Subject: Tender for crop-spraying drones, 3,000 a year

The national plant protection service equips its district stations to treat fields and orchards that tractors cannot enter. We need a folding, battery-powered spraying drone and will call off 3,000 a year. The stations repair their own machines, so a damaged motor or its electronics must come off without opening the body.

It carries 45 litres (45 kg) of water-based spray and has four mist nozzles, with at least 20 l/min between them. One battery must last 5 minutes in the air, counted with a full tank throughout. Full, it may weigh 120 kg, and its rotors must lift at least 1.3 times its full weight.

Our landing strips allow 3.5 m each way with the rotors turning. For transport, one person folds it without tools, with no more than 120 N on any handle. Body, arms and motors must then fit the 1.0 m between a pickup's wheel arches; rotor blades may overhang the arches. Two people lift it aboard, so it may weigh 55 kg without battery and liquid. The arms must stay folded when it is tilted by 20 degrees.

Operators fill it standing on the ground. It may be no taller than 1.0 m, and its filler must take our 75 mm spout down to the bottom of the strainer.

Landings are rough: allow for a full machine coming down on one side of its landing gear at twice its weight. It works in sun, rain and drifting spray, and is hosed down every evening. The tank must come out for cleaning with the electronics' covers closed.

We know you as a maker of light farm machinery. Your moulding shop tells us that its tools cannot unscrew a thread, and that solid plastic thicker than 6.6 mm comes out with voids.

**Design reasoning**

## What 45 litres asks of the rotors

I budget 52 kg with battery and an empty tank, so 97 kg full. Each of four rotors then lifts 97 × 9.81 / 4 = 238 N. For the structure I take a peak of 460 N per rotor. A landing on one skid at twice the weight, taken at the 107 kg estimated below, puts 107 × 9.81 × 2 / 2 = 1,050 N on each of its two legs.

## Choices that set the layout

| Question | Taken | Rejected, and why |
|---|---|---|
| Rotors | Four, 1.40 m across, sweeping 6.2 m² | Six in a 3.5 m square, with the same 160 mm between tips, are about 1.09 m across and sweep 5.6 m². That means more power and two more arms to fold |
| Tank | Hangs through the frame | The filler is 685 mm above the tank's floor, so on a 600 mm deck it stands nearly 1.3 m up; wholly underneath, the tank hits the ground |
| Folding | Sideways, front and rear arms at two heights | Downward: the rear hinge is 501 mm up and its rotor 815 mm out, so the motor meets the ground |
| Arm lock | Over-centre lever | A screwed sleeve takes several turns on each arm and looks the same half tight |
| Nozzles | Two under each rear arm | One under each rotor takes hoses across four folds instead of two |
| Blades | Moulded | Laid-up carbon is stiffer, but this is 24,000 blades a year by hand |

Two extruded rails, 28 × 140 mm, stand 294 mm apart inside and are tied by three cross members. The tank's lower part is at most 288 mm wide and drops between them. The battery stands behind it. With the tank 118 mm ahead of the rotors' centre and the 13 kg pack 171 mm behind, a full load puts the balance (45 × 118 − 13 × 171) / 97 = 32 mm forward, taking the rest as centred. The front rotors then work about 4% harder.

## Arms that pass each other

The hinges on one side are 466 mm apart, but the arms are 738 and 815 mm long, so the folded arms must overlap. The front pair stands 67 mm higher, which leaves 17 mm between the 50 mm tubes. The rear motors stand too tall to pass under an open front arm, so the front arms fold first.

Each hinge has a 10 mm pin on one side of the tube. On the other, a lever and two M6 draw rods pass centre and hold 5.5 kN. With the pin's answering pull, about 11.4 kN presses the joint faces together. Over half their height, 31 mm, that resists about 350 N m. The rear arm's peak is 460 N × 0.815 m = 375 N m, less about 35 N m for the pod's weight. The margin is thin, so the rods must pull harder, on a longer lever that keeps the hand under 120 N. The new pull has to be worked out within the folded width. The 50 × 46 mm carbon tube sees 460 × 675 / 3,480 mm³ = 89 MPa where it leaves its socket.

## Rotor, motor and blade

A direct-drive outrunner needs no gearbox. 250 N of thrust takes 19 N m at 1,770 rpm. A stator 25 mm high gives just that continuously, but at the 107 kg estimated below the front motors need 107 × 9.81 / 4 × 1.04 × 19 / 250 = 20.7 N m. So the stator is 30 mm high and gives 19 × 30 / 25 = 22.8 N m. Wound for 52 rpm/V, it keeps its leads at 82 A. The controller limits the peak to 30 N m. If torque rises with thrust, that peak gives 250 × 30 / 19 = 395 N. Two 6003 bearings, 17 mm apart, carry the shaft. The controller lies on the finned floor of the motor pod, in the rotor's wash, and unplugs inside the pod.

Each motor leans 5° round its arm. At 250 N of thrust this adds 250 × sin 5° × 1.11 m = 24 N m of yaw per rotor to the 19 N m of drag.

A blade has about 0.29 kg centred 0.33 m out, so at 2,400 rpm it pulls 0.29 × 0.33 × 251² = 6.0 kN. The neck is 39 × 6.6 mm, the thickest that the shop moulds soundly. Where the eye's grooves run into it, about 200 mm² remains: 30 MPa before bending and notches.

## From tank to mist

Two 12 l/min pumps feed the nozzles through a flow meter. Each nozzle spins an 84 mm disc. Flinging 1.8 l/min at 18,000 rpm takes 0.03 kg/s × 1,885 × 0.042² = 0.1 N m, the disc motor's rating. At 6 l/min the same torque holds only 5,400 rpm, so drops grow coarser.

## Legs

Each skid is one bent 28 × 1.5 mm tube. At the leg's lower bend, 1,050 N × 112 mm / 785 mm³ gives about 150 MPa, with a little more from sideways bending. Two braces stop the skids from spreading.

## Pieces at 3,000 a year

| Family | Material | Process | What it asks of the shape |
|---|---|---|---|
| Rails, cross members | 6063-T6 | Extruded, machined | Constant section; screw ports run through the cross members |
| Hinge roots, sockets, levers, leg sockets | 6061-T6 | Forged, machined | 3° draft, stock on working faces |
| Pod halves, stator carriers, bells | A380 | Die-cast, machined | Draft, thin walls, ribs |
| Blades, nozzle hangers, aerial brackets | PA6-GF30 | Injection moulded | Draft; the blade's thick eye is cored |
| Nose and tail covers | ASA | Injection moulded | 2.5 mm walls, screw posts |
| Tank | HDPE | Rotation moulded | Rounded edges; threaded necks welded on |
| Filler cap | PP | Moulded, thread turned | Plain core, since tools cannot unscrew |
| Skids | 6061-T6 tube | Bent | One 75 mm radius throughout |
| Hinge pins, trunnions | Stainless 420 | Headed or sawn, hardened, ground | Simple rounds and flats |
| Flat seals | EPDM | Die-cut | Flat outlines |

Motors' windings and magnets, controllers, disc motors, pumps, valves, carbon tubes, sensors and the 14-cell, 30 Ah pack are bought.

## Current, leads and water

Hover takes 14,000 W / 53 V = 264 A, or 66 A per rotor. At 107 kg the rotors draw 264 × (107 / 97)^1.5 = 306 A, a front one 306 / 4 × 1.04^1.5 = 81 A, and spraying adds about 20 A. That is too much for a 300 A battery connector and 75 A arm plugs, so these are rated for 360 A and 100 A. Heavy silicone wires run from two copper bars through the hollow rails and the hinges, with slack for folding and rubber where they pass the rails' walls and the hinge roots. These four feeds have no fuse but the pack's, because one that opened would drop the aircraft. Covers close on rubber seals. Pumps, flow meter and level sensor plug into sealed sockets under the nose.

## Building and repairing it

Frame and hinge roots come first, then landing gear, power box and nose tray. Arms, pods and nozzles follow, then the tank from above, the pumps and the remaining leads. Propellers come next, then the covers, and the battery last.

To take the tank out, undo four plugs, the hoses at the meter, two pump nuts, the screws of meter and level sensor, and four keeper screws. The hood stays shut.

## Verdict on each target

| Target | Verdict |
|---|---|
| 3,000 a year | Not shown: the main pieces are drawn for volume processes, but tools, cycle times and assembly hours have to be worked out |
| 45 litres | To be tested: estimated at just under 50 |
| Four nozzles, 20 l/min | To be tested: about 23 estimated. Full disc speed holds only to 4 × 1.8 = 7.2 l/min; at 20 it is 18,000 × 7.2 / 20 = 6,500 rpm. If those drops are too coarse for mist, the disc motors need more torque |
| 5 minutes | To be tested: 53 V × 30 Ah × 60 / 14,000 W = 6.8 minutes at 97 kg, but 30 Ah × 60 / 326 A = 5.5 minutes at 107 kg while spraying. The pack must then give 91% of its charge, or be larger |
| 120 kg full | Met: 97 kg budgeted, about 107 kg if the heavier estimate below holds |
| 1.3 times full weight | Missed: the motors give 4 × 395 / 952 = 1.66, or 1.5 at 107 kg, but the blades fail their proof |
| 3.5 m flying | Met: 3.0 m |
| 1.0 m folded | Met: 0.67 m over the pods, under 0.91 m even with a latch lever pointing straight out, which leaves the longer lever 45 mm more on each side |
| One person, no tools, 120 N | Missed: about 90 N on the lever at 5.5 kN, but the joint needs a harder pull and so a longer lever |
| 55 kg to lift | Met: 39 kg budgeted, about 49 kg on the heavier estimate |
| Folded at 20° tilt | To be tested: the rear clip should hold to about 27° |
| 1.0 m tall, 75 mm spout | Met: 0.89 m; the strainer is 84 mm clear at its bottom |
| Landing on one skid | Not shown: only the tube is worked out. Leg sockets, their screws, braces and rails must follow at 1,050 N per leg, then a drop test |
| Sun, rain, spray, hosing | To be tested: water on covers, pods and the open motors; sun and spray chemicals on plastics and seals |
| Tank out, covers closed | Met, but it needs tools |
| Motor and controller off, body closed | Met |

The trade-offs are mine:

- **Mass.** Adding up the pieces gives nearly 62 kg empty, not 52. Hover then falls to about 5.9 minutes, and with a full tank the front motors use 20.7 of their 22.8 N m.
- **Blades.** The worst notch in the eye is estimated at 83 MPa at peak, against about 110 to break. Spin and fatigue tests come before any flight. At twice the pull, the usual proof for a propeller's root, that notch would see 166 MPa. The blades miss this proof: eye and neck must be more than 166 / 110 = 1.5 times as wide, on a longer hub where they still fold clear of its screws. Both add weight.
- **Four rotors.** Losing one loses the aircraft. The flight software, not in the model yet, must therefore keep it below 10 m and 8 m/s, and stop the other rotors within 0.5 s. By then they can have pushed an empty machine sideways at 3 × 395 / 62 = 19 m/s², to 8 + 0.5 × 19 = 17.5 m/s, so it comes down within 17.5 × (0.5 + √(2 × 10 / 9.81)) = 34 m. The boundary must keep it 50 m from people, at take-off too; some field edges would stay unsprayed. Whether the stations can work that way is still to be asked of the buyer. The 0.5 s has to be tested before release. A shed blade could fly farther, so the boundary does not replace the blades' own tests.

Open points, not yet in the model below:

- Latch, blades with their hubs, and flight software: each holds up release.

design.py (build123d, millimetres) builds the pieces and their assembly, and ends with product, the parts list, where each made piece names the folder of its shop programs. Its other words: bodies: what moves as one, the first standing still; joins: how the copies of a body hold; joints: a tree, each at 0 in the pose drawn; stops: copies that meet at the end of a range; loops: pins that close a linkage; order: each copy with the way it comes from, and how far; show: about six seconds of the product at work; limbs: a latch, tab or flap that bends as part of its piece; carries: the load of its use; yearly: how many are made in a year; spec: the ratings, loads, sizes and flows of such a product; drives: what moves each axis; tools: tool points with their payload; balances: it walks, flies, swims or balances; harnesses: wires and cables with their ends, holds and runs, cut to length. Part 1 of 5:

FILE: design.py
"""Folding crop-spraying quadcopter: 45 litre tank, four mist nozzles, 2235 motor diagonal."""
from collections import defaultdict, namedtuple
from contextlib import contextmanager
from functools import cache
from math import acos, asin, atan2, cos, degrees, hypot, radians, sin, tan

from build123d import *


# ---------------------------------------------------------------- frame
DECK = 600                                  # top of the rails above the floor
RAIL_X, RAIL_W, RAIL_H = 161, 28, 140
RAIL_FRONT, RAIL_REAR = -345, 264
RAIL_IN, RAIL_OUT = RAIL_X - RAIL_W / 2, RAIL_X + RAIL_W / 2
WALL_IN, WALL_OUT, WALL_TOP, WALL_FOOT, RAIL_WEB = 4, 5, 5, 7, -66
NOSE_Y, POWER_Y, TAIL_Y = -276, 40, RAIL_REAR   # flat faces of the three cross members
CROSS_BULB, CROSS_WEB, CROSS_PORTS = 14, 4, (-12, -118)
CROSS_Y = (NOSE_Y + CROSS_BULB / 2, POWER_Y - CROSS_BULB / 2, TAIL_Y - CROSS_BULB / 2)
CROSS_TAPS = ((100, -52), (100, -88), (40, -100))        # (x, z) in the web
CHIN_TAPS = ((132, -52), (132, -96))        # in the chin's corners, where its flanks carry the nose
KEEPER_X, KEEPER_T, KEEPER_L, KEEPER_Z = 45, 3, 110, CROSS_PORTS[0] + CROSS_BULB / 2    # tank keepers
# Rubber profiles that locate the tank, drawn 0.5 into it: under each keeper, and on each rail
BUFFER_SECTION = [(7, 0), (26, 0), (26, -3.4), (19.8, -3.7), (14.5, -9.2), (14.5, -14), (11, -18), (7, -18)]
STRIP_SECTION, STRIP_L = [(0, -14), (1.2, -14), (3.5, -22), (3.5, -34), (0, -34)], 160
GUIDE_Y, GUIDE_H, GUIDE_L, GUIDE_SCREWS = 171, 33, 130, ((-24, -30), (24, -100))
HOSE_CLIPS = (-190, 95)                     # under each rail
WHIP_PORT, WHIP_PORT_D = (-196, -118), 6.6  # (y, z) of the grommet for a whip aerial's lead
ROOT_SLOT, BOX_SLOT, LINER_T = (47, 29, 12.5), (36, 38, 11), 1.5    # rubber-lined ways of the heavy wires: long, high, corners
GLAND_Y, GLAND_Z, GLAND_IN, GLAND_T, GLAND_HOLES, FEED_HOLE = (33, 99), 24, 10, 4, (5, -10.5), 7.4

# ---------------------------------------------------------------- arms and folding hinges
Arm = namedtuple("Arm", "motor sweep length bolts clip")
FRONT = Arm(motor=(800, -780, 568), sweep=38, length=738, bolts=(-30, 40), clip=30)
REAR = Arm(motor=(797, 780, 501), sweep=45, length=815, bolts=(-34, 42), clip=-151)
TUBE_D, TUBE_WALL, TUBE_START, TUBE_SHORT = 50, 2, 25, 70
ROLL = 5                                    # each motor leans round its arm
BLOCK, BLOCK_L, BARREL_D, SOCKET_L = 31, 72, 59, 140
SOCKET_BORE, SOCKET_WAY, ROOT_WAY = TUBE_D + 0.3, 42, 36    # glue gap and cable ways
CABLE_BUSH, BUNDLE = (26, 8), (18, 12.8)    # behind the joint face, thick; the way for two 8.5 wires side by side and their CAN lead
PIVOT, KNUCKLE_R, LUG, PIN_D, BUSH_D = 42, 10.5, 19, 10, 12
FORK, FACE_EDGE, FACE_STOCK, ROOT_BOLT_Z, CHEEK_RUN = LUG + 1.05, PIVOT - KNUCKLE_R - 0.3, 2.6, 20, 22
# The draw rods' line passes 1.2 inside the lever's eye, 5 degrees over centre. Their 5.5 kN keeps the faces shut up to 350 N m; 90 N opens the lever.
LATCH_X, LATCH_Y, EYE_Y, LEVER_R, CRANK_Y, LATCH_PIN_D = 8, -45, -46, 92, 2.5, 6
LEVER_HALF, LEVER_SLOT, LEVER_TIP, TONGUE, HEEL_X, HEEL_STOCK = 9, (20, 4.3), 114, (2.5, 4), 56, 1
ROD_Z, ROD_L, ROD_EYE, ROD_EYE_W = 16.5, 130, 14, 7         # draw rods: eye bolts DIN 444 M6x130
ROD_WASHER = (6.4, 14, 1.5, 1.85)           # two DIN 6796 on each rod, 2 high when free: 0.3 of spring travel
LATCH_GIVE = 0.05                           # the washers' give at dead centre, taken as degrees of the fold
TRUNNION_D, TRUNNION_FLATS, TRUNNION_HALF, TRUNNION_ROUND = 12, 9, 24, 9.3
LINK_RISE, HEEL = EYE_Y + CRANK_Y - LATCH_Y, -EYE_Y - BLOCK
LINK_L, ANCHOR_HALF = hypot(LEVER_R + 2 * LATCH_X, LINK_RISE), ROD_Z - ROD_EYE_W / 2 - 0.5
CATCH_X, CATCH_T, CATCH_W, CATCH_R, CATCH_WINDOW = 133, 0.5, 18, 2.4, (15, 22)
CATCH_ROOT, CATCH_PUSH = 3.2, 11            # where the leaf bends, above its foot, and the degrees that a thumb pushes it aside
CATCH_PATH = [(6, CATCH_T / 2), (-11, CATCH_T / 2), (-11, 28), (-5.5, 36)]  # presses 0.25 onto the lever's tip
TUBE_PINS, TUBE_PIN_D = ((45, 1), (60, -1)), 4              # x and side of the dog-point screws that clock and lock the tube
LATTICE_X, LATTICE_DEEP, SOCKET_EDGE = 49, 3.5, FACE_EDGE + 0.7
CLIP_REACH, CLIP_R, CLIP_MOUTH, CLIP_HALF, CLIP_SCREW = 95, 25.8, 42, 11, 17.5
WHIP_X, SHELF_Y, SHELF_T, SHELF_L, SHELF_HALF = 55, -33, 3, 66, 9       # the whip aerial's bracket, from the rail and the rear arm's level
JAW_T, JAW_LAND = 4.5, 17                   # its clip for the rear arm: the jaws' thickness, and where their lead-in begins
JAW_ROOT, JAW_BEND = (69, 10), 6            # where each jaw bends, and by how many degrees as the tube passes

# ---------------------------------------------------------------- motor pods; z from the tube's axis
POD_WALL, POD_GAP, POD_TOP, POD_FLOOR, NECK_END, NECK_HALF = 2.5, 0.2, 51, -29, -152, 42
POD_UPPER = [(84, 0), (83.6, 6), (75, 20), (73, POD_TOP)]
POD_LOWER = [(84, 0), (83.6, -7), (66, POD_FLOOR)]
POD_RIBS = (-130, -109, -88)                # saddles for the tube
POD_BOLTS = [(x, y) for x in POD_RIBS[::2] for y in (-33.5, 33.5)]
POD_SCREWS = [(52, -32), (52, 32)]
POD_PEG, LIGHT_X, LIGHT_Z = POD_RIBS[1], -142, 46
POD_STOCK, PILOT_R, PILOT_H = 0.5, 53.4, 2  # machining stock; the rim that centres the motor
# The controller lies in heat paste on the finned floor. The fins run across the pod and are open at both ends, also above a nozzle's hanger.
FIN_X, FIN_PITCH, FIN_GAP, FIN_H, FIN_GAPS = -44, 8, 6, 10, 9
ESC_SEAT, ESC_EARS = -16, [(x, y) for x in (-32, 27) for y in (-35, 35)]
STATOR_KEY = (5, 8)                         # wide, high: clocks the stator's lead-out
PHASE_Y, PHASE_Z, WELL_Z, LEAD_X, VALVE_X = 58, 44, 40.5, 39, 68
CARRIER_PCD, CARRIER_H, STATOR_Z, STATOR_ID, STATOR_OD, STATOR_H = 76, 40, 8, 100, 130, 30
DRAIN_D, DRAIN_Z = 3, 4.6                   # through the carrier's rim, one from each bay between its ribs
BEARING_ID, BEARING_OD, BEARING_W, SPACER_L = 17, 35, 10, 17    # 6003
BELL_Z, BELL_R, BELL_H, BELL_NOSE, BELL_SEAT, RING_OD, RING_H, RING_TOP = 53, 73, 48, 35, 53, 141, 34, 38
SHAFT_L, SHAFT_HEAD = 54.7, (22, 4)
BELL_SEAM, NOZZLE_SEAM, SEAM_W, SEAM_DEEP = 40, 90, 1, 0.4  # fine grooves round the bell's top and round the nozzle's body
HUB_PCD, HUB_LOWER, HUB_UPPER, BLADE_X, BLADE_ROOT, WASHER_T, SLEEVE_D = 38, 5, 4, 44, 16, 1, 12
# Sections are full and carry their mass forward, so damp nylon does not diverge in torsion below 2900 rpm
# share of the thickness at 13 cosine-spaced stations, from the leading edge to the trailing edge
NECK_SECTION, WING_SECTION = (0, 0.5, 0.8, 0.96, 1, 1, 1, 1, 1, 0.96, 0.8, 0.5, 0), (0, 0.5, 0.8, 0.96, 1, 0.98, 0.86, 0.66, 0.46, 0.32, 0.21, 0.11, 0)
BLADE_T, NECK_BLEND = 6.6, 4                # the neck is wide and flat, no thicker than nylon moulds without voids
# Grooves core both faces of the eye and run out in the neck: one loops round the sleeve between two radii, the others start at (x, y) beyond it
EYE_R, EYE_WEB, GROOVE_W, GROOVE_RUN, GROOVE_LOOP, GROOVES = 19, 3, 1.5, 9, (11, 13.2), ((8.8, 2.5), (4.8, 7.2))
# from the pivot: x, chord, thickness, pitch angle, y and z of mid chord, blend from neck section (0) to wing section (1)
BLADE_ROWS = [(0, 35, BLADE_T, 0, 0, 0, 0), (20, 39, BLADE_T, 0, 0, 0, 0), (42, 44, BLADE_T, 4, -1, 0, 0.1), (80, 64, BLADE_T, 15, -9, -0.5, 0.4),
              (135, 100, BLADE_T, 21, -19, -2, 1), (210, 106, BLADE_T, 17, -19, 2, 1), (320, 93, BLADE_T, 12.5, -15, 9, 1), (450, 74, 6.2, 9.5, -11, 16, 1),
              (560, 57, 4.8, 7.5, -9, 21, 1), (625, 44, 3.4, 7, -10, 23, 0.9), (656, 24, 2.4, 7, -16, 24, 0.8)]

# ---------------------------------------------------------------- nozzles; z from the hanger's rim
NOZZLE_PITCH, BAND_L, BAND_DROP = 256, 66, 25
HANGER_H, HANGER_R, HANGER_BACK, HANGER_WALL, HANGER_FLOOR = 89, 27.5, 54, 2.5, 3
HANGER_EARS, LEAD_NOTCH = [(8, -35), (8, 35)], 11
HANGER_DRAINS, HANGER_DRAIN_D = [(38, -17), (38, 17)], 5    # in the floor, beside the nozzle's body
NOZZLE_D, NOZZLE_ID, NOZZLE_L, NOZZLE_PCD = 46, 34, 126, 40
SPIN_D, SPIN_L, SPIN_SCREW, SEAL = 35, 62, 12.5, (12, 4)    # disc motor and its lip seal
HEAD_T, INLET_X, DISC_R, DISC_DROP, DISC_HUB = 4, 31, 42, 31.5, 9
FEED_X, FEED_Z, FEED_DROP, FEED_D, SPOUT_END = 8.8, -8.5, 19, 5, 42
FITTING_THREAD, FITTING_BORE, FEED_PLUG = 7, 4, 6           # the M7 fitting has the hose's full bore
DISC_ROOF = [(14.5, 10), (DISC_R, 5)]       # (r, z) of the cover's underside
TUBE_SLOT = (335, 60, 20)                   # from the motor, long, wide

# ---------------------------------------------------------------- landing gear; (u, v) in the skid's plane
SKID_D, SKID_WALL, SKID_BEND, SKID_Y, SKID_LEAN, LEG_RAKE = 28, 1.5, 75, -40, 11.5, 31
SKID_DROP, LEG_TOP, HUMP, HUMP_FOOT, FOOT_U = 439, 228, (146, 97), 262, 322
FOOT_D, FOOT_L = 60, 50
LEG_SEAT, LEG_BOLT, LEG_MOUTH, LEG_FLANGE, LEG_SCREWS = 26, 55, 80, 7.5, (-32, 62)
LEG_EYE, LEG_EYE_R, LEG_EYE_TOP = 52, 20.5, 25             # an eye for a cable tie, down the socket and out from its axis
TEE_DOWN, TEE_LUGS, TEE_BOLT, TEE_GAP, BRACE_D, BRACE_START = 286, ((24, -22), (24, 24), (-24, 0)), 44, 0.5, 20, 22
TEE_ANGLE = degrees(asin(sin(radians(SKID_LEAN)) * cos(radians(LEG_RAKE))))
BRACE_HALF = RAIL_X + TEE_DOWN * sin(radians(TEE_ANGLE)) - BRACE_START
STRAP_L, STRAP_SCREW = 30, 18

# ---------------------------------------------------------------- covers and tank
# A facet is a point on it, then the azimuth and the elevation of its outward normal; each has a twin across x = 0.
NOSE_Z, TAIL_Z, COVER_WALL, COVER_R = 562, 535, 2.5, 8
NOSE_RIM = [(0, 0, 0, 90), (144, 0, 0, 0), (144, -119, 0, -15), (122, -201, 0, -60), (0, -224, 0, -90)]
CHIN_FLOOR, TAIL_FLOOR = -81, -48
# The chin is a shallow jaw, with a belly for the boards under its back and a keel whose end is the tab under the bezel.
CHIN = [(*rim, lean) for rim, lean in zip(NOSE_RIM, (-1, -1, -4, -4, -1))] + [(0, 0, -70, 0, -90), (55, -224, -51, -68, -82), (141, -119, -43, -15, -42)]
BELLY = [(0, -2, CHIN_FLOOR, 90, -1), (128, 0, CHIN_FLOOR, 0, -12), (100, -143, CHIN_FLOOR, -32, -20), (0, -143, CHIN_FLOOR, -90, -30), (0, 0, CHIN_FLOOR, 0, -90)]
KEEL = [(23, 0, -65, 0, -8), (0, -216, -65, -90, -3), (0, -216, -65, -90, -83), (0, -130, 0, 90, 0)]
BELLY_R, KEEL_R, BELLY_TOP = 5, 3.5, -48
CHIN_RIBS = [(76, -158), (86, -158), (96, -158), (106, -154), (115, -141), (124, -127)]     # x, and y of the front edge
HOOD = [(*rim, lean) for rim, lean in zip(NOSE_RIM, (2, 3, 8, 12, 1))]
CROWN, CROWN_R = (0, -58, 123), 275
HOOD_NOTCH = [(-9, 0), (-11, 46), (-148, 46), (-165, 0)]
SEAL_T, SEAL_GAP, WINDOW_GAP = 1.5, 1.2, 3  # the covers' seals, free and squeezed; round the lidar
SIDE_PORTS, COAX_PORT = [(-24, 15), (-33, -47)], (-19, 42.5)        # (y, z) toward the rail's cells and the aerial post
HOOD_SCREWS = [(1, -95, 54), (2, -62, 9)]   # facet, along it, up it
TAIL_RIM = [(0, 0, 0, 90), (178, 0, 0, 0), (178, -60, 0, -40), (0, -130, 0, -90)]
TAIL_TRAY = [(*rim, lean) for rim, lean in zip(TAIL_RIM, (-1, -42, -20, -12))] + [(0, 0, TAIL_FLOOR, 0, -90)]
GATE_ROOM = 0.5                             # between the tail cover and the cross member, for the gate's stub
TAIL_COVER = [(0, -GATE_ROOM, 0, 90, 1)] + [(*rim, lean) for rim, lean in zip(TAIL_RIM[1:], (3, 8, 8))] + [
    (174, 0, 72, 0, 45), (0, -122, 58, -90, 52), (0, 0, 105, 0, 90)]
TAIL_SCREWS = [(2, -25, 9), (3, 70, 9)]
WINDOW, WINDOW_Z, LAMP, LAMP_D = (118, 69), -21, (97, -216, -25), 32
BEZEL, BEZEL_H, BEZEL_SCREW = [(55, -51, 8), (87, -2, 6), (67, 57, 10)], 7, (71, -8)
BRACKET_T, BRACKET_W, BRACKET_PATH = 2, 160, [(-208, -22), (-134, -22), (-134, 58)]
LIDAR_SCREWS = [(x, y) for x in (-45, 45) for y in (-160, -198)]
LAMP_SCREWS, UNIT_SCREWS, UNIT_Z = [(70, -176), (70, -194)], (-66, -30, 2, 64), 24
BOARD, BOARD_T, BOARD_HOLES = (110, 76), 1.6, [(x, y) for x in (-50, 50) for y in (-33, 33)]
# The flight board and its brass plate, 220 g together, ride on gel mounts at 15 Hz, half the rotors' rate
GEL_BOSS, GEL_H, DAMPER_T, BOARD_LIFT = 5, 10, 2, 3
GEL_SEAT = CHIN_FLOOR + COVER_WALL + GEL_BOSS
NOSE_BOARDS, TAIL_BOARD = [(-61, -74, -67), (61, -74, GEL_SEAT + GEL_H + DAMPER_T + BOARD_LIFT)], (0, -62, -34)
TAIL_PORTS, PORT_D = [(-92, -40), (92, -40)], 20
# These units plug into sealed sockets under the chin (IEC 61076-2-101 and -104), so the tank comes out with the hood shut.
Inlet = namedtuple("Inlet", "size thread pitch flats mouth")
M12, M8, INLET_GRIP = Inlet(size=12, thread=16, pitch=1.5, flats=19, mouth=10), Inlet(size=8, thread=10, pitch=1, flats=13, mouth=8), 7
INLETS = {"right pump": (M12, 14, -21), "left pump": (M12, -14, -21), "height radar": (M8, 85, -122),
          "camera": (M8, 38, -21), "flow meter": (M8, -38, -21), "level sensor": (M8, -58, -21)}
LEAD_PAIR, RADAR_PORT = (10.6, 5.3), (92, -20, 4.5)        # the way for two nozzles' leads; x, y and size of the radar lead's hole
HEIGHT_RADAR, HEIGHT_SCREW = (0, -112), (16, -12)
POST, POST_H, POST_SCREW, AERIAL_SCREW = (164, -295), 90, 10, 28
# The steps of a rail's end cap: outline from the rail's screw port, and length. The block keeps inside the swing of the latch
CHEEK_WALL, CHEEK_R, CHEEK_RIBS = 2, 3, (-7, 0, 7)
CHEEK_BASE, CHEEK_STEP, CHEEK_BLOCK = ((-71, 66), 12), ((-18, 61), 22), ((8, 52), 36)
CHEEK_GUSSET = [(4, -1, 4), (40, -1, 4), (21, -50, 4), (4, -62, 4)], 9

TANK_Y, TANK_WALL, TANK_R, TANK_SILL = -118, 3.5, 10, -8
TANK_WINGS = [(238, 0, 0, 0, 0), (0, 122, 0, 90, 0), (238, 104, 0, 45, 0), (226, 0, 205, 0, 80), (238, 0, 192, 0, 45), (238, 0, 106, 0, -73),
              (0, 122, 198, 90, 58), (0, 0, 50, 0, -90), (170, 122, 100, 70, -48), (0, 0, 232, 0, 90)]
TANK_WAIST = [(170, 0, 0, 0, 0), (0, 140, 0, 90, 0), (125, 140, 0, 52, 0), (0, 140, 197, 90, 55), (0, 0, 226, 0, 90), (91, 0, 224, 0, 72), (0, 0, 0, 0, -90)]
TANK_HUMP = [(62, 0, 250, 0, 50), (0, 84, 248, 90, 40), (0, 0, 250, 0, 90), (0, 0, 208, 0, -90)]
TANK_COLLAR = [(144, 0, 0, 0, 0), (0, 137, 0, 90, 0), (110, 137, 0, 40, 0), (0, 0, 40, 0, 90), (0, 0, -140, 0, -90)]
TANK_BELLY = [(132, 0, 0, 0, 0), (0, 133, 0, 90, 0), (98, 133, 0, 40, 0), (0, 0, -100, 0, 90), (0, 0, -404, 0, -90), (132, 0, -358, 0, -45)]
TANK_SUMP = [(0, -133, -318, -90, -42), (0, 133, -250, 90, -35)]
TANK_RECESS = [(0, -119, 0, 90, 0), (0, -175, 0, -90, 0), (103, -140, 0, 62, 0), (0, -140, 136, 90, 50), (0, -127, TANK_SILL, 90, -87)]
TANK_BEVEL = [*TANK_RECESS[:-1], (0, -131, TANK_SILL, 90, -45)]
TANK_CHANNEL = [(0, -110, 0, 90, 0), (0, -175, 0, -90, 0), (64, -133, 0, 45, 0), (0, -137, -70, 90, 30), (0, 0, -430, 0, -90)]
FILLER, FILLER_TILT, FILLER_D, FILLER_MOUTH, CAP_D, CAP_H, CAP_PITCH = (120, 0, 281), 7, 116, 100, 130, 24, 3
OUTLET, OUTLET_D, OUTLET_MOUTH, PUMP_TILT = (62, -116, -380), 36, 22, 25
FILLER_NECK, OUTLET_NECK = 20, 13           # threaded spin-weld fittings
VENT_D, VENT_PCD, VENT_HOLE, VENT_COUNT = 30, 19, 4.5, 8    # umbrella valve over 127 mm2 of air holes: 3 m/s at 24 l/min
FILTER_GRIP, UNION_COLLAR, UNION_R = 1.7, 3, 23             # the union nut squeezes the filter's 2 mm flange by 15%
METER_AT, METER_SCREW, LEVEL_AT, LEVEL_SCREW = (0, -110, -231), 27, (40, -265), 20
LEVEL_PORT = 10                             # the level sensor's nose passes through the wall
INSERT_D, INSERT_FLANGE, STRAINER_RIM = 8, 1, (52, 1)       # M4 well nuts; the strainer lies flush in the neck


# ================================================================ sketch and feature helpers
X, Y, Z = Vector(1, 0, 0), Vector(0, 1, 0), Vector(0, 0, 1)
CUT, SIDES = Mode.SUBTRACT, (1, -1)
PITCH = {3: 0.5, 4: 0.7, 5: 0.8, 6: 1.0, 7: 1.0, 8: 1.25}
Bore = namedtuple("Bore", "at along d depth tap thread ream", defaults=(0, 0, False))


def polar(r, angle):
    return r * cos(radians(angle)), r * sin(radians(angle))


def circle_of(pcd, count, start=45):
    return [polar(pcd / 2, start + 360 * k / count) for k in range(count)]


def facing(point, z_dir, x_dir=None):
    return Plane(origin=point, x_dir=x_dir, z_dir=z_dir).location


def spot(place, *point):
    return (place * Pos(*point)).position


def heading(place, way):
    return spot(place, *way) - place.position


def oblong(x0, x1, y0, y1, r=0):
    return [(x0, y0, r), (x1, y0, r), (x1, y1, r), (x0, y1, r)]


def centred(long, wide, r=None, at=(0, 0)):
    """An oblong about a point, with round ends unless a corner radius is given."""
    return oblong(at[0] - long / 2, at[0] + long / 2, at[1] - wide / 2, at[1] + wide / 2, r or min(long, wide) / 2)


def both_sides(half):
    """An outline from its right half."""
    return [*half, *[(-c[0], *c[1:]) for c in reversed(half)]]


def corner_arcs(corners):
    """Start, middle and end of the arc at each corner (u, v, radius)."""
    points, arcs = [Vector(*c[:2]) for c in corners], []
    for k, corner in enumerate(corners):
        here, r = points[k], corner[2] if len(corner) > 2 else 0
        back, on = (points[k - 1] - here).normalized(), (points[(k + 1) % len(points)] - here).normalized()
        half = acos(max(-1, back.dot(on))) / 2
        arcs.append((here + back * r / tan(half), here + (back + on).normalized() * (r / sin(half) - r), here + on * r / tan(half)) if r else (here,) * 3)
    return arcs


def turning(corners):
    return 1 if sum(a[0] * b[1] - a[1] * b[0] for a, b in zip(corners, [*corners[1:], corners[0]])) > 0 else -1


def inset(corners, by):
    """The same outline, moved inward all round."""
    points, sense, moved = [Vector(*c[:2]) for c in corners], turning(corners), []
    for k, corner in enumerate(corners):
        a, b = (points[k] - points[k - 1]).normalized(), (points[(k + 1) % len(points)] - points[k]).normalized()
        p = points[k] + Z.cross(a + b) * (sense * by / (1 + a.dot(b)))
        r = corner[2] if len(corner) > 2 else 0
        moved.append((p.X, p.Y, r and max(r - by * (1 if a.cross(b).Z * sense > 0 else -1), 0.2)))
    return moved


def outline_edges(corners):
    arcs, edges = corner_arcs(corners[::turning(corners)]), []
    for (start, middle, end), following in zip(arcs, [*arcs[1:], arcs[0]]):
        if (end - start).length > 1e-6:
            edges.append(Edge.make_three_point_arc(start, middle, end))
        if (following[0] - end).length > 1e-6:
            edges.append(Edge.make_line(end, following[0]))
    return edges


def outline(corners, plane=Plane.XY):
    """A sketch of lines and corner radii."""
    return plane * Face(Wire(outline_edges(corners)))


def pad(corners, z0, z1, plane=Plane.XY, mode=Mode.ADD):
    extrude(outline(corners, plane.offset(z0)), z1 - z0, dir=plane.z_dir, mode=mode)


def flank(low, high):
    """The face between two edges: a plane or a cone wherever it is one."""
    a, b, c, d = low @ 0, low @ 1, high @ 1, high @ 0
    if low.geom_type == GeomType.LINE and abs((b - a).cross(d - a).normalized().dot(c - a)) < 1e-7:
        return Face(Wire.make_polygon([a, b, c, d]))
    if low.geom_type == GeomType.CIRCLE and (high.arc_center - low.arc_center).cross(low.normal()).length < 1e-6:
        return Face.revolve(Edge.make_line(a, d), degrees(low.length / low.radius), Axis(low.arc_center, (a - low.arc_center).cross(low % 0)))
    return Face.make_surface_from_curves(low, high)


def tiers(levels, plane=Plane.XY, mode=Mode.ADD):
    """A ruled loft through (height, outline) levels."""
    rings = [[plane.offset(z) * edge for edge in outline_edges(corners)] for z, corners in levels]
    sides = [flank(low, high) for below, above in zip(rings, rings[1:]) for low, high in zip(below, above)]
    add(Solid(Shell([Face(Wire(rings[0])), *sides, Face(Wire(rings[-1]))])), mode=mode)


def drafted(corners, z0, z1, angle, plane=Plane.XY, mode=Mode.ADD):
    """An outline at z0 that narrows toward z1."""
    tiers([(z0, corners), (z1, inset(corners, abs(z1 - z0) * tan(radians(angle))))], plane, mode)


def round_topped(corners, z0, z1, angle, r):
    """A drafted block whose edges at z1 are rounded."""
    with BuildPart() as block:
        drafted(corners, z0, z1, angle)
        fillet(block.edges().group_by(Axis.Z)[-1 if z1 > z0 else 0], r)
    return block.part


def parted(corners, half, angle, mode=Mode.ADD):
    """An outline on the parting plane z = 0, drafted to both sides."""
    far = inset(corners, half * tan(radians(angle)))
    tiers([(-half, far), (0, corners), (half, far)], mode=mode)


def rod(start, end, d, d_end=None, mode=Mode.ADD):
    way = Vector(end) - Vector(start)
    plane = Plane(origin=start, z_dir=way)
    add(Solid.make_cone(d / 2, d_end / 2, way.length, plane) if d_end else Solid.make_cylinder(d / 2, way.length, plane), mode=mode)


def bosses(points, z0, z1, d, angle=0.0, mode=Mode.ADD):
    """Upright round bosses or cored holes, d across at z0, that narrow toward z1."""
    h = abs(z1 - z0)
    planes = [Plane(origin=(*p[:2], z0), z_dir=Z * (z1 - z0)) for p in points]
    add([Solid.make_cone(d / 2, d / 2 - h * tan(radians(angle)), h, p) if angle else Solid.make_cylinder(d / 2, h, p) for p in planes], mode=mode)


def turned(profile, place=Location(), mode=Mode.ADD):
    """A revolve of (r, z) about the z axis of place."""
    revolve(place * outline(profile, Plane.XZ), Axis(place), mode=mode)


def tapped(at, along, size, thread, blind=False):
    return Bore(Vector(at), Vector(along), size - PITCH[size], thread + (3 * PITCH[size] if blind else 0), size, thread)


def drill(holes):
    """Cuts a table of holes; threads stand at their major diameter."""
    for cutters in ([(h, h.d, h.depth) for h in holes], [(h, h.tap, h.thread) for h in holes if h.tap]):
        if cutters:
            add([Solid.make_cylinder(d / 2, depth + 1, Plane(origin=Vector(h.at) - h.along, z_dir=h.along)) for h, d, depth in cutters], mode=CUT)


def facet_plane(facet, side=1, end=1):
    x, y, z, azimuth, elevation = facet
    flat, up = polar(1, elevation)
    nx, ny = polar(flat, azimuth)
    tx, ty = polar(1, azimuth + 90)
    return Plane(origin=(side * x, end * y, z), x_dir=(side * tx, end * ty, 0), z_dir=(side * nx, end * ny, up))


def faceted(facets, r=0.0, wall=0.0, ends=(1,), more=()):
    """The convex body inside the facets, with edges rounded to r, less a wall. ends=SIDES mirrors it fore and aft too."""
    planes = [facet_plane(f, side, end) for f in facets for side in (SIDES if f[0] else (1,)) for end in ends] + [facet_plane(f) for f in more]
    with BuildPart() as body:
        Box(1000, 1000, 1000)
        for plane in planes:
            split(bisect_by=plane.offset(-(r or wall)), keep=Keep.BOTTOM)
        if r:
            offset(amount=r - wall, kind=Kind.ARC)
    return body.part


def bent_strip(path, t, r):
    """The section of a strip bent along a centre line."""
    points, sides = [Vector(*p) for p in path], {1: [], -1: []}
    for k, p in enumerate(points):
        a = (p - points[k - 1] if k else points[1] - p).normalized()
        b = (points[k + 1] - p).normalized() if k + 1 < len(points) else a
        for side, corners in sides.items():
            q = p + Z.cross(a + b) * (side * t / 2 / (1 + a.dot(b)))
            corners.append((q.X, q.Y, 0 if k in (0, len(points) - 1) else r if a.cross(b).Z * side > 0 else r + t))
    return sides[1] + sides[-1][::-1]


# ================================================================ frame
def hinge_face(arm):
    """Middle of the right arm's joint face."""
    run, rise = polar(arm.length, arm.sweep)
    x, y, z = arm.motor
    return Vector(x - run, y - rise * y / abs(y), z)


def root_length(arm):
    return (hinge_face(arm).X - RAIL_OUT) / cos(radians(arm.sweep))


def root_on_rail(arm, along=0):
    """(y, z) on the rail, from the arm's axis toward the middle of the aircraft."""
    face = hinge_face(arm)
    return face.Y - (root_length(arm) * sin(radians(arm.sweep)) + along) * face.Y / abs(face.Y), face.Z - DECK


def rail_section(side):
    """Outline and hollows of the extrusion. Its foot is square to the skid."""
    half, slope = RAIL_W / 2, tan(radians(SKID_LEAN))
    a, b, floor = -half + WALL_IN, half - WALL_OUT, -RAIL_H + WALL_FOOT
    web = lambda s: [(b, RAIL_WEB + s * 1.25, 1), (4.5, RAIL_WEB + s * 1.25, 1), (3, RAIL_WEB + s * 4.2, 2), (-3, RAIL_WEB + s * 4.2, 2), (-4.5, RAIL_WEB + s * 1.25, 1), (a, RAIL_WEB + s * 1.25, 1)]
    loops = [[(-half, 0, 1), (half, 0, 1), (half, -RAIL_H + half * slope, 1), (-half, -RAIL_H - half * slope, 1)],
             [(a, -WALL_TOP, 1), (b, -WALL_TOP, 1), *web(1)], [(a, floor + a * slope, 1), (b, floor + b * slope, 1), *web(-1)],
             oblong(-1.7, 1.7, RAIL_WEB - 1.7, RAIL_WEB + 1.7, 1.7)]
    return [[(side * u, v, r) for u, v, r in loop] for loop in loops]


def rail_holes(side):
    out, half = X * side, side * RAIL_W / 2
    up = Vector(-side * sin(radians(SKID_LEAN)), 0, cos(radians(SKID_LEAN)))
    roots = [(y, z + s * ROOT_BOLT_Z) for arm in (FRONT, REAR) for along in arm.bolts for y, z in [root_on_rail(arm, along)] for s in SIDES]
    crosses = [(y, z) for y in CROSS_Y for z in CROSS_PORTS]
    return {
        "root": [Bore((half, y, z), -out, 6.6, WALL_OUT) for y, z in roots],
        "root key": [Bore((-half, y, z), out, 11, WALL_IN) for y, z in roots],
        "cross": [Bore((-half, y, z), out, 6.6, WALL_IN) for y, z in crosses],
        "cross key": [Bore((half, y, z), -out, 11, WALL_OUT) for y, z in crosses],
        "clip": [tapped((half, arm.clip + s * CLIP_SCREW, arm.motor[2] - DECK), -out, 4, WALL_OUT) for arm in (FRONT, REAR) for s in SIDES],
        "aerial lead": [Bore((half, *WHIP_PORT), -out, WHIP_PORT_D, WALL_OUT)],
        "guide": [tapped((-half, GUIDE_Y + side * y, z), out, 4, WALL_IN) for y, z in GUIDE_SCREWS],
        "post": [tapped((0, POST[1] + s * POST_SCREW, 0), -Z, 4, WALL_TOP) for s in SIDES],
        "leg": [tapped((0, SKID_Y + s * (LEG_TOP + u), -RAIL_H), up, 5, WALL_FOOT) for s in SIDES for u in LEG_SCREWS],
        "hose": [tapped((0, y, -RAIL_H), up, 4, WALL_FOOT) for y in HOSE_CLIPS]}


def rail_slots():
    """Cable ways as (y, z) outlines: in the outer wall, in the inner wall"""
    return ([centred(*ROOT_SLOT, root_on_rail(arm)) for arm in (FRONT, REAR)],
            [centred(long, 24, 11, (NOSE_Y + y + shift, NOSE_Z - DECK + z)) for (y, z), long, shift in zip(SIDE_PORTS, (30, 46), (4, 1))]
            + [centred(*BOX_SLOT, (POWER_Y + GLAND_Z, -y)) for y in GLAND_Y])


def make_slot_liner():
    """z runs into the rail from its outer face; the bead springs out behind the wall."""
    slot = centred(*ROOT_SLOT)
    with BuildPart() as liner:
        tiers([(z, inset(slot, by)) for z, by in ((0, -0.1), (WALL_OUT, -0.1), (WALL_OUT + 0.2, -0.6), (WALL_OUT + 1.5, 0.2))])
        tiers([(z, inset(slot, by)) for z, by in ((0, LINER_T - 0.2), (WALL_OUT + 0.2, LINER_T), (WALL_OUT + 1.5, LINER_T - 0.4))], mode=CUT)
    return liner.part


def side_rail(side):
    outer, *hollows = rail_section(side)
    with BuildPart() as rail:
        pad(outer, -RAIL_REAR, -RAIL_FRONT, Plane.XZ)
        for hollow in hollows:
            pad(hollow, -RAIL_REAR, -RAIL_FRONT, Plane.XZ, CUT)
        for wall, slots in zip((side, -side), rail_slots()):
            for slot in slots:
                pad(slot, 0, wall * RAIL_W, Plane.YZ, CUT)
        drill(sum(rail_holes(side).values(), []))
    return rail.part


def make_right_rail():
    return side_rail(1)


def make_left_rail():
    return side_rail(-1)


def cross_section():
    (top, foot), b, w = CROSS_PORTS, CROSS_BULB, CROSS_WEB
    return [[(0, top + b / 2, 1), (b, top + b / 2, 2), (b, top - b / 2, 4), (w, top - b / 2, 3), (w, foot + b / 2, 3), (b, foot + b / 2, 4), (b, foot - b / 2, 2), (0, foot - b / 2, 1)],
            *[oblong(b / 2 - 2.5, b / 2 + 2.5, z - 2.5, z + 2.5, 2.5) for z in CROSS_PORTS]]


CROSS_HOLES = ([tapped((s * RAIL_IN, CROSS_BULB / 2, z), -X * s, 6, 16, True) for s in SIDES for z in CROSS_PORTS]
               + [tapped((s * x, 0, z), Y, 4, CROSS_WEB) for s in SIDES for x, z in CROSS_TAPS + CHIN_TAPS]
               + [tapped((s * KEEPER_X, CROSS_BULB / 2, KEEPER_Z), -Z, 4, 7, True) for s in SIDES])


def make_cross_member():
    outer, *ports = cross_section()
    with BuildPart() as member:
        pad(outer, -RAIL_IN, RAIL_IN, Plane.YZ)
        for port in ports:
            pad(port, -RAIL_IN, RAIL_IN, Plane.YZ, CUT)
        drill(CROSS_HOLES)
    return member.part


GUIDE_SECTION = bent_strip([(-32, 1.25), (-13, 1.25), (-13, GUIDE_H - 1.25), (13, GUIDE_H - 1.25), (13, 1.25), (32, 1.25)], 2.5, 1)
GUIDE_HOLES = [Bore((x, 2.5, z), -Y, 4.5, 2.5) for x, z in GUIDE_SCREWS]


def make_battery_guide():
    with BuildPart() as guide:
        pad(GUIDE_SECTION, -GUIDE_L, 0)
        drill(GUIDE_HOLES)
    return guide.part


# Flat stampings: outline, round holes (x, y, d), thickness, outlines of other holes
Blank = namedtuple("Blank", "corners holes t windows", defaults=((),))


def ring_blank(outer, bore, t):
    return Blank(oblong(-outer / 2, outer / 2, -outer / 2, outer / 2, outer / 2), [(0, 0, bore)], t)


def stamping(blank, threads=()):
    with BuildPart() as plate:
        with BuildSketch():
            add(outline(blank.corners))
            for x, y, d in blank.holes:
                with Locations((x, y)):
                    Circle(d / 2, mode=CUT)
            for window in blank.windows:
                add(outline(window), mode=CUT)
        extrude(amount=blank.t)
        drill(threads)
    return plate.part


KEEPER = Blank(oblong(-KEEPER_L / 2, KEEPER_L / 2, -6.5, 27, 1), [(s * KEEPER_X, 0, 4.5) for s in SIDES], KEEPER_T)


def make_tank_keeper():
    return stamping(KEEPER)


def make_tank_buffer():
    return cut_profile(BUFFER_SECTION, KEEPER_L, [])


def make_tank_strip():
    return cut_profile(STRIP_SECTION, STRIP_L, [])


def cheek_body(hand, wall):
    steps = [(oblong(-RAIL_W / 2, RAIL_W / 2, *span, 4), length) for span, length in (CHEEK_BASE, CHEEK_STEP, CHEEK_BLOCK)]
    with BuildPart() as body:
        for corners, length in (*steps, CHEEK_GUSSET):
            add(round_topped(inset([(hand * x, y, r) for x, y, r in corners], wall), 0, length - wall, 1, CHEEK_R - wall))
    return body.part


def cheek(hand):
    """Caps the rail's front end with stepped blocks, ribs, and a gusset under the hinge."""
    (foot, _), base = CHEEK_BASE
    (riser, _), length = CHEEK_STEP
    with BuildPart() as room:
        add(cheek_body(hand, CHEEK_WALL))
        bosses([(0, 0)], 0, length, 12.6, -0.5, CUT)
        for s in SIDES:
            drafted(oblong(-RAIL_W, RAIL_W, s * 30 - 0.6, s * 30 + 0.6), 0, CHEEK_BLOCK[1], -0.5, mode=CUT)
    with BuildPart() as cap:
        add(cheek_body(hand, 0))
        add(room.part, mode=CUT)
        for x in CHEEK_RIBS:
            drafted(oblong(x - 0.9, x + 0.9, foot + 6, riser - 4), base, base + 5, 2)
        for s in SIDES:                     # tongues that clock it in the rail
            drafted(oblong(hand * (WALL_IN + 0.3 - RAIL_W / 2), hand * (RAIL_W / 2 - WALL_OUT - 0.3), s * 30 - 0.6, s * 30 + 0.6), 0, -4, 0.5)
        bosses([(0, 0)], 2.5, length, 8.8, -0.5, CUT)
        bosses([(0, 0)], 0, 3, 4.5, mode=CUT)
    return cap.part


def make_right_cheek():
    return cheek(1)


def make_left_cheek():
    return cheek(-1)


CLIP_HOLES = [Bore((4, 0, s * CLIP_SCREW), -X, 4.5, 4) for s in SIDES]
SHELF_HOLES = [*CLIP_HOLES, Bore((WHIP_X, SHELF_Y, 0), Y, 6.2, SHELF_T)]


def drilled(moulding, holes):
    with BuildPart() as piece:
        add(moulding)
        drill(holes)
    return piece.part


def clip_moulding():
    """A sprung, ribbed C on a lattice stalk; the folded arm snaps into it. The small rounds in its pockets are left off"""
    centre = Pos(CLIP_REACH, 0, 0)
    with BuildPart() as clip:
        parted([(2, -22), (46, -37), (CLIP_REACH - 4, -37), (CLIP_REACH - 16, 24), (2, 22)], CLIP_HALF - 1, 1)
        for window in ([(5, -17), (5, 18), (38, 19)], [(8, -20), (44, 19), (44, -32)], [(48, -33), (48, 19), (75, 19), (80, -33)]):
            parted(window, CLIP_HALF, -1, CUT)
        turned([(0, -CLIP_HALF), (36.3, -CLIP_HALF), (36.5, 0), (36.3, CLIP_HALF), (0, CLIP_HALF)], centre)
        turned([(0, -CLIP_HALF), (CLIP_R + 0.3, -CLIP_HALF), (CLIP_R, 0), (CLIP_R + 0.3, CLIP_HALF), (0, CLIP_HALF)], centre, CUT)
        mouth = [(CLIP_REACH + x, CLIP_MOUTH / 2 + y) for x, y in ((0, 0), (17.5, 0), (24, 4.5), (24, 24), (45, 24))]
        parted(mouth + [(x, -y) for x, y in reversed(mouth)], CLIP_HALF + 1, -1, CUT)
        for k in range(-7, 8):
            pocket = [(CLIP_REACH + x, y) for r, a in ((28.2, -6), (34.2, -6), (34.2, 6), (28.2, 6)) for x, y in [polar(r, 180 + 17 * k + a)]]
            for s in SIDES:
                drafted(pocket, s * CLIP_HALF, s * 1.5, 1, mode=CUT)
        parted(oblong(0, 4, -24, 24), 24, 0.5)
    return clip.part


def make_arm_clip():
    return drilled(clip_moulding(), CLIP_HOLES)


def shelf_moulding():
    """A thin shelf on a strut. The whip aerial hangs under it, and the folded rear arm snaps into the sprung C at its tip."""
    top, centre = SHELF_Y + SHELF_T, Pos(CLIP_REACH, 0, 0)
    with BuildPart() as bracket:
        parted([(2, SHELF_Y), (SHELF_L, SHELF_Y, 3), (SHELF_L - 4, 0), (SHELF_L - 4 - SHELF_T, 0), (SHELF_L - 3.5, top, 1), (2, top)], SHELF_HALF, 1)
        parted([(2, -6), (2, -13), (27, top - 1), (36, top - 1)], 1.2, 1)        # strut
        parted(oblong(2, CLIP_REACH - CLIP_R, -SHELF_T / 2, SHELF_T / 2), SHELF_HALF, 1)     # stay
        turned([(0, -SHELF_HALF), (CLIP_R + JAW_T - 0.15, -SHELF_HALF), (CLIP_R + JAW_T, 0), (CLIP_R + JAW_T - 0.15, SHELF_HALF), (0, SHELF_HALF)], centre)
        turned([(0, -CLIP_HALF), (CLIP_R + 0.2, -CLIP_HALF), (CLIP_R, 0), (CLIP_R + 0.2, CLIP_HALF), (0, CLIP_HALF)], centre, CUT)
        mouth = [(CLIP_REACH + x, CLIP_MOUTH / 2 + y) for x, y in ((0, 0), (JAW_LAND, 0), (JAW_LAND + 20, 14))]
        parted(mouth + [(x, -y) for x, y in reversed(mouth)], CLIP_HALF, -1, CUT)
        parted(oblong(0, 4, SHELF_Y - 0.5, 7, 1.5), 24, 0.5)
    return bracket.part


def make_aerial_bracket():
    return drilled(shelf_moulding(), SHELF_HOLES)


# ================================================================ folding hinge; x along the arm from the joint face, the pin on +y
def root_foot(arm):
    """The face that lies on the rail: z points into the root, x along the rail toward the pin's side."""
    return Plane(origin=(-root_length(arm), 0, 0), x_dir=(*polar(1, arm.sweep + 90), 0), z_dir=(*polar(1, arm.sweep), 0))


def root_holes(arm):
    foot = root_foot(arm)
    return {"bolts": [tapped(foot.from_local_coords((along, s * ROOT_BOLT_Z, 0)), foot.z_dir, 6, 15, True) for along in arm.bolts for s in SIDES],
            "pins": [Bore((0, PIVOT, BLOCK), -Z, PIN_D, 2 * BLOCK, ream=True), Bore((-LATCH_X, LATCH_Y, ANCHOR_HALF), -Z, LATCH_PIN_D, 2 * ANCHOR_HALF, ream=True)],
            "way": [Bore((0, 0, 0), -X, ROOT_WAY, root_length(arm) + 24)]}


@cache
def root_forging(arm):
    foot, top = root_foot(arm), PIVOT + KNUCKLE_R
    on_foot = lambda along, up: tuple(foot.from_local_coords((along, 0, up)))[:2]
    toe = on_foot(-(BLOCK - FACE_STOCK * sin(radians(arm.sweep))) / cos(radians(arm.sweep)), -FACE_STOCK)
    heel = arm.bolts[1] + 10
    shoulder = on_foot(heel, (top - heel * cos(radians(arm.sweep))) / sin(radians(arm.sweep)))
    with BuildPart() as root:
        parted([(*toe, 3), (FACE_STOCK, -BLOCK, 2), (FACE_STOCK, PIVOT - KNUCKLE_R), (KNUCKLE_R, PIVOT - KNUCKLE_R + 5, 8), (KNUCKLE_R, top, KNUCKLE_R - 0.5),
                (*shoulder, 6), (*on_foot(heel, -FACE_STOCK), 2)], BLOCK, 3)
        parted([(-1, -25), (-1, LATCH_Y - 7, 6.5), (-15, LATCH_Y - 7, 6.5), (-19, -25)], ANCHOR_HALF, 3)
        for s in SIDES:
            drafted([(-9, -20, 4), (-9, 23, 4), (-root_length(arm) + 8, 23, 4), (-17, -20, 3)], s * (BLOCK + 1), s * 23, 5, mode=CUT)
    return root.part


FORK_POCKET = oblong(-58, 30, -FORK, FORK, 7)


def hinge_root(arm):
    with BuildPart() as root:
        add(root_forging(arm))
        split(bisect_by=root_foot(arm), keep=Keep.TOP)
        pad(oblong(0, 20, -40, FACE_EDGE), -40, 40, mode=CUT)
        pad(FORK_POCKET, -70, -FACE_EDGE, Plane.XZ, CUT)
        drill(sum(root_holes(arm).values(), []))
    return root.part


def make_front_root():
    return hinge_root(FRONT)


def make_rear_root():
    return hinge_root(REAR)


SOCKET_HOLES = {"pins": [Bore((0, PIVOT, LUG + 1), -Z, BUSH_D, 2 * LUG + 2, ream=True), Bore((LATCH_X, EYE_Y, 4), -Z, LATCH_PIN_D - 0.02, 8, ream=True)],
                "catch": [tapped((CATCH_X, -BLOCK, 0), Y, 4, 7)], "tube": [tapped((x, 0, s * BLOCK), -Z * s, 6, 6.5) for x, s in TUBE_PINS]}
LATTICE = ([[(LATTICE_X, s * 2.5, 2.2), (LATTICE_X - 16, s * 25, 2.2), (LATTICE_X + 16, s * 25, 2.2)] for s in SIDES]
           + [[(LATTICE_X + s * 2, 0, 2.2), (LATTICE_X + s * 18, -22.5, 2.2), (LATTICE_X + s * 18, 22.5, 2.2)] for s in SIDES])


@cache
def socket_forging():
    with BuildPart() as socket:
        parted(oblong(-FACE_STOCK, BLOCK_L, -BLOCK, BLOCK, 2.5), BLOCK, 3)
        rod(X * 60, X * (SOCKET_L + 5), BARREL_D)
        parted(oblong(SOCKET_L + FACE_STOCK, SOCKET_L + 10, -40, 40), 40, -3, CUT)
        turned([(0, -LUG - 1), (KNUCKLE_R - 1.1, -LUG - 1), (KNUCKLE_R, 0), (KNUCKLE_R - 1.1, LUG + 1), (0, LUG + 1)], Pos(0, PIVOT, 0))
        parted([(-2.5, 26), (-2.5, PIVOT), (1, PIVOT + 9.5), (32, 26)], LUG + 1, 3)
        parted([(1, -25), (1, EYE_Y - 7, 6.5), (14, EYE_Y - 7, 6.5), (27, -25)], 4, 3)
        parted(oblong(LATCH_X + HEEL_X - 7, LATCH_X + HEEL_X + 5, -BLOCK - HEEL_STOCK, -24, 1), LEVER_HALF, 3)
        parted(oblong(CATCH_X - 11, SOCKET_L - 0.5, -BLOCK - 1, -24, 1), 7, 3)
    return socket.part


def make_arm_socket():
    with BuildPart() as socket:
        add(socket_forging())
        pad(oblong(-20, 0, -40, SOCKET_EDGE), -40, 40, mode=CUT)
        split(bisect_by=Plane.YZ.offset(SOCKET_L), keep=Keep.BOTTOM)
        for s in SIDES:
            pad(oblong(-30, CHEEK_RUN + 6, s * LUG, s * (LUG + 12), 6), 2 - BLOCK, -60, Plane.XZ, CUT)
        pad(oblong(LATCH_X + HEEL_X - 10, SOCKET_L, -40, -BLOCK), -10, 10, mode=CUT)      # seats of the lever's heel and of the catch
        rod((TUBE_START, 0, 0), (SOCKET_L, 0, 0), SOCKET_BORE, mode=CUT)
        rod((0, 0, 0), (TUBE_START, 0, 0), SOCKET_WAY, mode=CUT)
        for pocket in LATTICE:
            pad(pocket, -BLOCK - 1, -BLOCK + LATTICE_DEEP, Plane.XZ, CUT)
        drill(sum(SOCKET_HOLES.values(), []))
    return socket.part


LEVER_HOLES = [Bore((0, 0, LEVER_HALF), -Z, LATCH_PIN_D + 0.05, 2 * LEVER_HALF, ream=True), Bore((LEVER_R, CRANK_Y, LEVER_HALF), -Z, TRUNNION_D, 2 * LEVER_HALF, ream=True)]

def lever_forging():
    """The heel in its middle rests on the socket once the draw rods have passed centre, and the tongue at its tip enters the catch's window."""
    heel, (reach, half) = HEEL + HEEL_STOCK, TONGUE
    with BuildPart() as lever:
        parted([(-6.5, -6.5, 6), (LEVER_R - 14, -6.5, 8), (LEVER_R, -8, 14), (LEVER_R + 14, -6.5, 8), (LEVER_TIP, -6.5, 1.5), (LEVER_TIP, -1, 1.5),
                (LEVER_R + 13, 0, 2), (LEVER_R + 8, 12.5, 7), (LEVER_R - 7, 12.5, 7), (LEVER_R - 16, 5, 6), (HEEL_X + 10, 5, 4),
                (HEEL_X + 4, heel, 2), (HEEL_X - 4, heel, 2), (HEEL_X - 10, 5, 4), (28, 5, 8), (8, 6.5, 8), (-6.5, 6.5, 6)], LEVER_HALF, 3)
        parted([(LEVER_TIP - 4, -6.5), (LEVER_TIP + reach, -6.5, 0.8), (LEVER_TIP + reach, -4, 1), (LEVER_TIP, -1.5), (LEVER_TIP - 4, -1.5)], half, 3)
    return lever.part


def make_latch_lever():
    with BuildPart() as lever:
        add(lever_forging())
        pad(oblong(-20, LEVER_SLOT[0], -LEVER_SLOT[1], LEVER_SLOT[1]), -20, 20, Plane.XZ, CUT)
        split(bisect_by=Plane.XZ.offset(-HEEL), keep=Keep.TOP)
        drill(LEVER_HOLES)
    return lever.part


TRUNNION_SHANK = TRUNNION_D - 0.06
TRUNNION_HOLES = [Bore((TRUNNION_FLATS / 2, 0, s * ROD_Z), -X, 6.4, TRUNNION_FLATS) for s in SIDES]


def make_trunnion():
    """Turns in the lever; the draw rods' nuts bear on its flats."""
    with BuildPart() as trunnion:
        Cylinder(TRUNNION_SHANK / 2, 2 * TRUNNION_HALF)
        for s in SIDES:
            for end in SIDES:
                pad(oblong(s * TRUNNION_FLATS / 2, s * TRUNNION_D, -6, 6), end * TRUNNION_ROUND, end * TRUNNION_HALF, mode=CUT)
        drill(TRUNNION_HOLES)
    return trunnion.part


LATCH_GRIP = 2 * ROD_Z + ROD_EYE_W
LATCH_SHANK, CLIP_GROOVE = LATCH_PIN_D - 0.04, (5, 0.75)        # the groove is for DIN 6799 size 5


def latch_pin_profile(shank):
    return [(0, 2), (4.7, 2), (5, 1.7), (5, 0), (shank / 2, 0), (shank / 2, -LATCH_GRIP - 2.6), (2.5, -LATCH_GRIP - 3.2), (0, -LATCH_GRIP - 3.2)]


def make_latch_pin():
    with BuildPart() as pin:
        turned(latch_pin_profile(LATCH_SHANK))
        turned(oblong(CLIP_GROOVE[0] / 2, 4, -LATCH_GRIP - CLIP_GROOVE[1], -LATCH_GRIP), mode=CUT)
    return pin.part


PIN_SHANK, PIN_L = 2 * BLOCK - 3, 2 * BLOCK + 11


def hinge_pin_profile(shank, thread):
    return [(0, 3), (7.5, 3), (8, 2.5), (8, 0), (shank / 2, 0), (shank / 2, -PIN_SHANK), (thread / 2, -PIN_SHANK - (shank - thread) / 2), (thread / 2, -PIN_L), (0, -PIN_L)]


def make_hinge_pin():
    with BuildPart() as pin:
        turned(hinge_pin_profile(PIN_D - 0.02, 8))
    return pin.part


BUSH_RING = Blank(centred(ROOT_WAY + 0.6, ROOT_WAY + 0.6), [], CABLE_BUSH[1], [centred(*BUNDLE, 6)])


def make_cable_bush():
    return stamping(BUSH_RING)


def make_lever_catch():
    """The square edge of its window holds the lever's tongue until a thumb pushes the leaf aside."""
    with BuildPart() as catch:
        pad(bent_strip(CATCH_PATH, CATCH_T, CATCH_R), -CATCH_W / 2, CATCH_W / 2, Plane.XZ)
        bosses([(0, 0)], 0, CATCH_T, 4.3, mode=CUT)
        pad(oblong(-TONGUE[1] - 1, TONGUE[1] + 1, *CATCH_WINDOW, 0.8), -20, 0, Plane.YZ, CUT)
    return catch.part


# ================================================================ motor pod; origin where the motor's axis meets the tube's, x outward
def drum(profile, wall):
    end = profile[-1][1]
    turned(inset([(-wall, -end / 5), (profile[0][0] + 0.6, -end / 5), (*profile[1], 5), *[(*p, 4) for p in profile[2:]], (-wall, end)], wall))


def neck(end, wall):
    s = end / abs(end)
    plan = inset(oblong(NECK_END, -40, -NECK_HALF, NECK_HALF, 7), wall)
    tiers([(-s * 2, plan), (s * (19 - wall / 3), inset(plan, 0.6)), (end - s * wall, inset(oblong(NECK_END + 2, -42, -33, 33, 7), wall / 2))])


@cache
def upper_body(wall):
    with BuildPart() as body:
        drum(POD_UPPER, wall)
        neck(31, wall)
        drafted(inset(oblong(LIGHT_X - (LIGHT_Z - 20) * tan(radians(2)), -98, -27, 27, 5), wall), 20, 61 - wall, 2)     # lamp house
        drafted(inset(oblong(-110, -55, -23, 23, 5), wall), 20, 46 - wall, 3)                                            # lead duct
        split(bisect_by=Plane.XY.offset(POD_GAP), keep=Keep.TOP)
    return body.part


@cache
def lower_body(wall):
    with BuildPart() as body:
        drum(POD_LOWER, wall)
        neck(POD_FLOOR - 1.5, wall)
        split(bisect_by=Plane.XY.offset(-POD_GAP), keep=Keep.BOTTOM)
    return body.part


LIGHT_SEAT = Pos(LIGHT_X, 0, LIGHT_Z) * Rot(0, -88, 0)
UPPER_HOLES = ([tapped(spot(LIGHT_SEAT, 0, s * 16, 0), heading(LIGHT_SEAT, -Z), 3, 6.5) for s in SIDES] + [Bore(LIGHT_SEAT.position, heading(LIGHT_SEAT, -Z), 6, 4)]
               + [Bore((*polar(74, a), 40), -Vector(*polar(1, a)), 7, 5) for a in (-55, -12, 12, 55)] + [tapped((x, y, POD_GAP), Z, 4, 8) for x, y in POD_SCREWS])


def upper_casting():
    with BuildPart() as room:
        add(upper_body(POD_WALL))
        bosses(POD_BOLTS, 0, 40, 15, -1.5, CUT)
        bosses(POD_SCREWS, 0, POD_TOP, 8.6, -2, CUT)
        bosses([(0, 0)], POD_TOP, WELL_Z - 2, 31.5, 3, CUT)
        for s in SIDES:                     # ribs for the light's screws
            drafted(oblong(LIGHT_X, LIGHT_X + 6, s * 16 - 2.8, s * 16 + 2.8), LIGHT_Z - 4, 62, -2, mode=CUT)
        for x in POD_RIBS:
            for s in SIDES:
                drafted(oblong(x - 1.3, x + 1.3, s * 8, s * 46), 0, 60, -1.3, mode=CUT)
    with BuildPart() as mount:
        add(upper_body(0))
        add(room.part, mode=CUT)
        bosses([(0, 0)], POD_TOP, POD_TOP + PILOT_H, 2 * PILOT_R + 4.6, 5)
        bosses([(0, 0)], POD_TOP + PILOT_H, POD_TOP + POD_STOCK, 2 * (PILOT_R - 0.3), 5, CUT)
        rod((NECK_END - 1, 0, 0), (-TUBE_SHORT, 0, 0), TUBE_D, mode=CUT)
        for x, y in POD_BOLTS:              # nut pockets
            drafted([(x + u, y + v) for u, v in circle_of(9.5, 6, 0)], 4.5, 34, -1.5, mode=CUT)
        bosses(POD_BOLTS, 5, 0, 5.5, -3, CUT)
        bosses(POD_SCREWS, 8, POD_TOP, 4.6, -2, CUT)
        bosses(circle_of(CARRIER_PCD, 4), POD_TOP - POD_WALL, POD_TOP + 1, 6.6, -3, CUT)
        bosses([(0, 0)], POD_TOP + 1, WELL_Z, 27, 3, CUT)   # keeps wires and hose off the shaft's end
        drafted(oblong(-16, 16, PHASE_Y - 8, PHASE_Y + 6, 2), POD_TOP - POD_WALL, POD_TOP + PILOT_H, -3, mode=CUT)
    return mount.part


def make_upper_mount():
    with BuildPart() as mount:
        add(upper_casting())
        bosses([(0, 0)], POD_TOP, POD_TOP + PILOT_H, 2 * PILOT_R, mode=CUT)
        drill(UPPER_HOLES)
    return mount.part


FIN_CHANNELS = [FIN_X + FIN_PITCH * k for k in range(FIN_GAPS)]
FIN_SPAN = (FIN_CHANNELS[0] - FIN_GAP / 2 - POD_WALL, FIN_CHANNELS[-1] + FIN_GAP / 2 + POD_WALL)
ESC_PAD = oblong(FIN_SPAN[0] + 1, FIN_SPAN[1] - 1, -41, 41, 2)
LOWER_HOLES = {"controller": [tapped((x, y, ESC_SEAT), -Z, 3, 7, True) for x, y in ESC_EARS],
               "hanger": [tapped((x, y, POD_FLOOR), Z, 4, ESC_SEAT - POD_FLOOR) for x, y in HANGER_EARS]}


def lower_casting():
    with BuildPart() as room:
        add(lower_body(POD_WALL))
        bosses(POD_SCREWS, 0, -40, 14.6, -1.5, CUT)
        for x, y in POD_BOLTS:              # these run out into the wall
            drafted(centred(14.6, 14.6 + abs(y) / 2, 7, (x, 1.25 * y)), 0, -40, -1.5, mode=CUT)
        drafted(oblong(*FIN_SPAN, -90, 90), POD_FLOOR, ESC_SEAT - POD_STOCK, 3, mode=CUT)
        for x in POD_RIBS:
            drafted(oblong(x - 1.3, x + 1.3, -46, 46), 0, -40, -1.5, mode=CUT)
    with BuildPart() as mount:
        add(lower_body(0))
        add(room.part, mode=CUT)
        for x in FIN_CHANNELS:
            drafted(oblong(x - FIN_GAP / 2, x + FIN_GAP / 2, -90, 90), POD_FLOOR - 2, POD_FLOOR + FIN_H, 3, mode=CUT)
        drafted(ESC_PAD, ESC_SEAT - 1, ESC_SEAT + POD_STOCK, 5)
        bosses(ESC_EARS[:2] + HANGER_EARS, POD_FLOOR, POD_FLOOR + FIN_H + 1, 7.4, -3)
        bosses(ESC_EARS[2:], ESC_SEAT + POD_STOCK, POD_FLOOR + 1, 6.4, -3)
        rod((NECK_END - 1, 0, 0), (-TUBE_SHORT, 0, 0), TUBE_D, mode=CUT)
        bosses([(POD_PEG, 0)], POD_FLOOR, -22.5, 6.3, 2)    # clocks the pod on the tube
        bosses(POD_BOLTS + POD_SCREWS, -4.5, -40, 9.4, -1.5, CUT)
        bosses(POD_BOLTS, -5, 0, 5.5, -3, CUT)
        bosses(POD_SCREWS, -5, 0, 4.5, -3, CUT)
        for x, d in ((LEAD_X, PORT_D), (VALVE_X, 12)):
            bosses([(x, 0)], POD_FLOOR - 1, -10, d - 0.6, -3, CUT)
    return mount.part


def make_lower_mount():
    with BuildPart() as mount:
        add(lower_casting())
        pad(inset(ESC_PAD, -8), ESC_SEAT, ESC_SEAT + 1, mode=CUT)
        drill(sum(LOWER_HOLES.values(), []))
    return mount.part
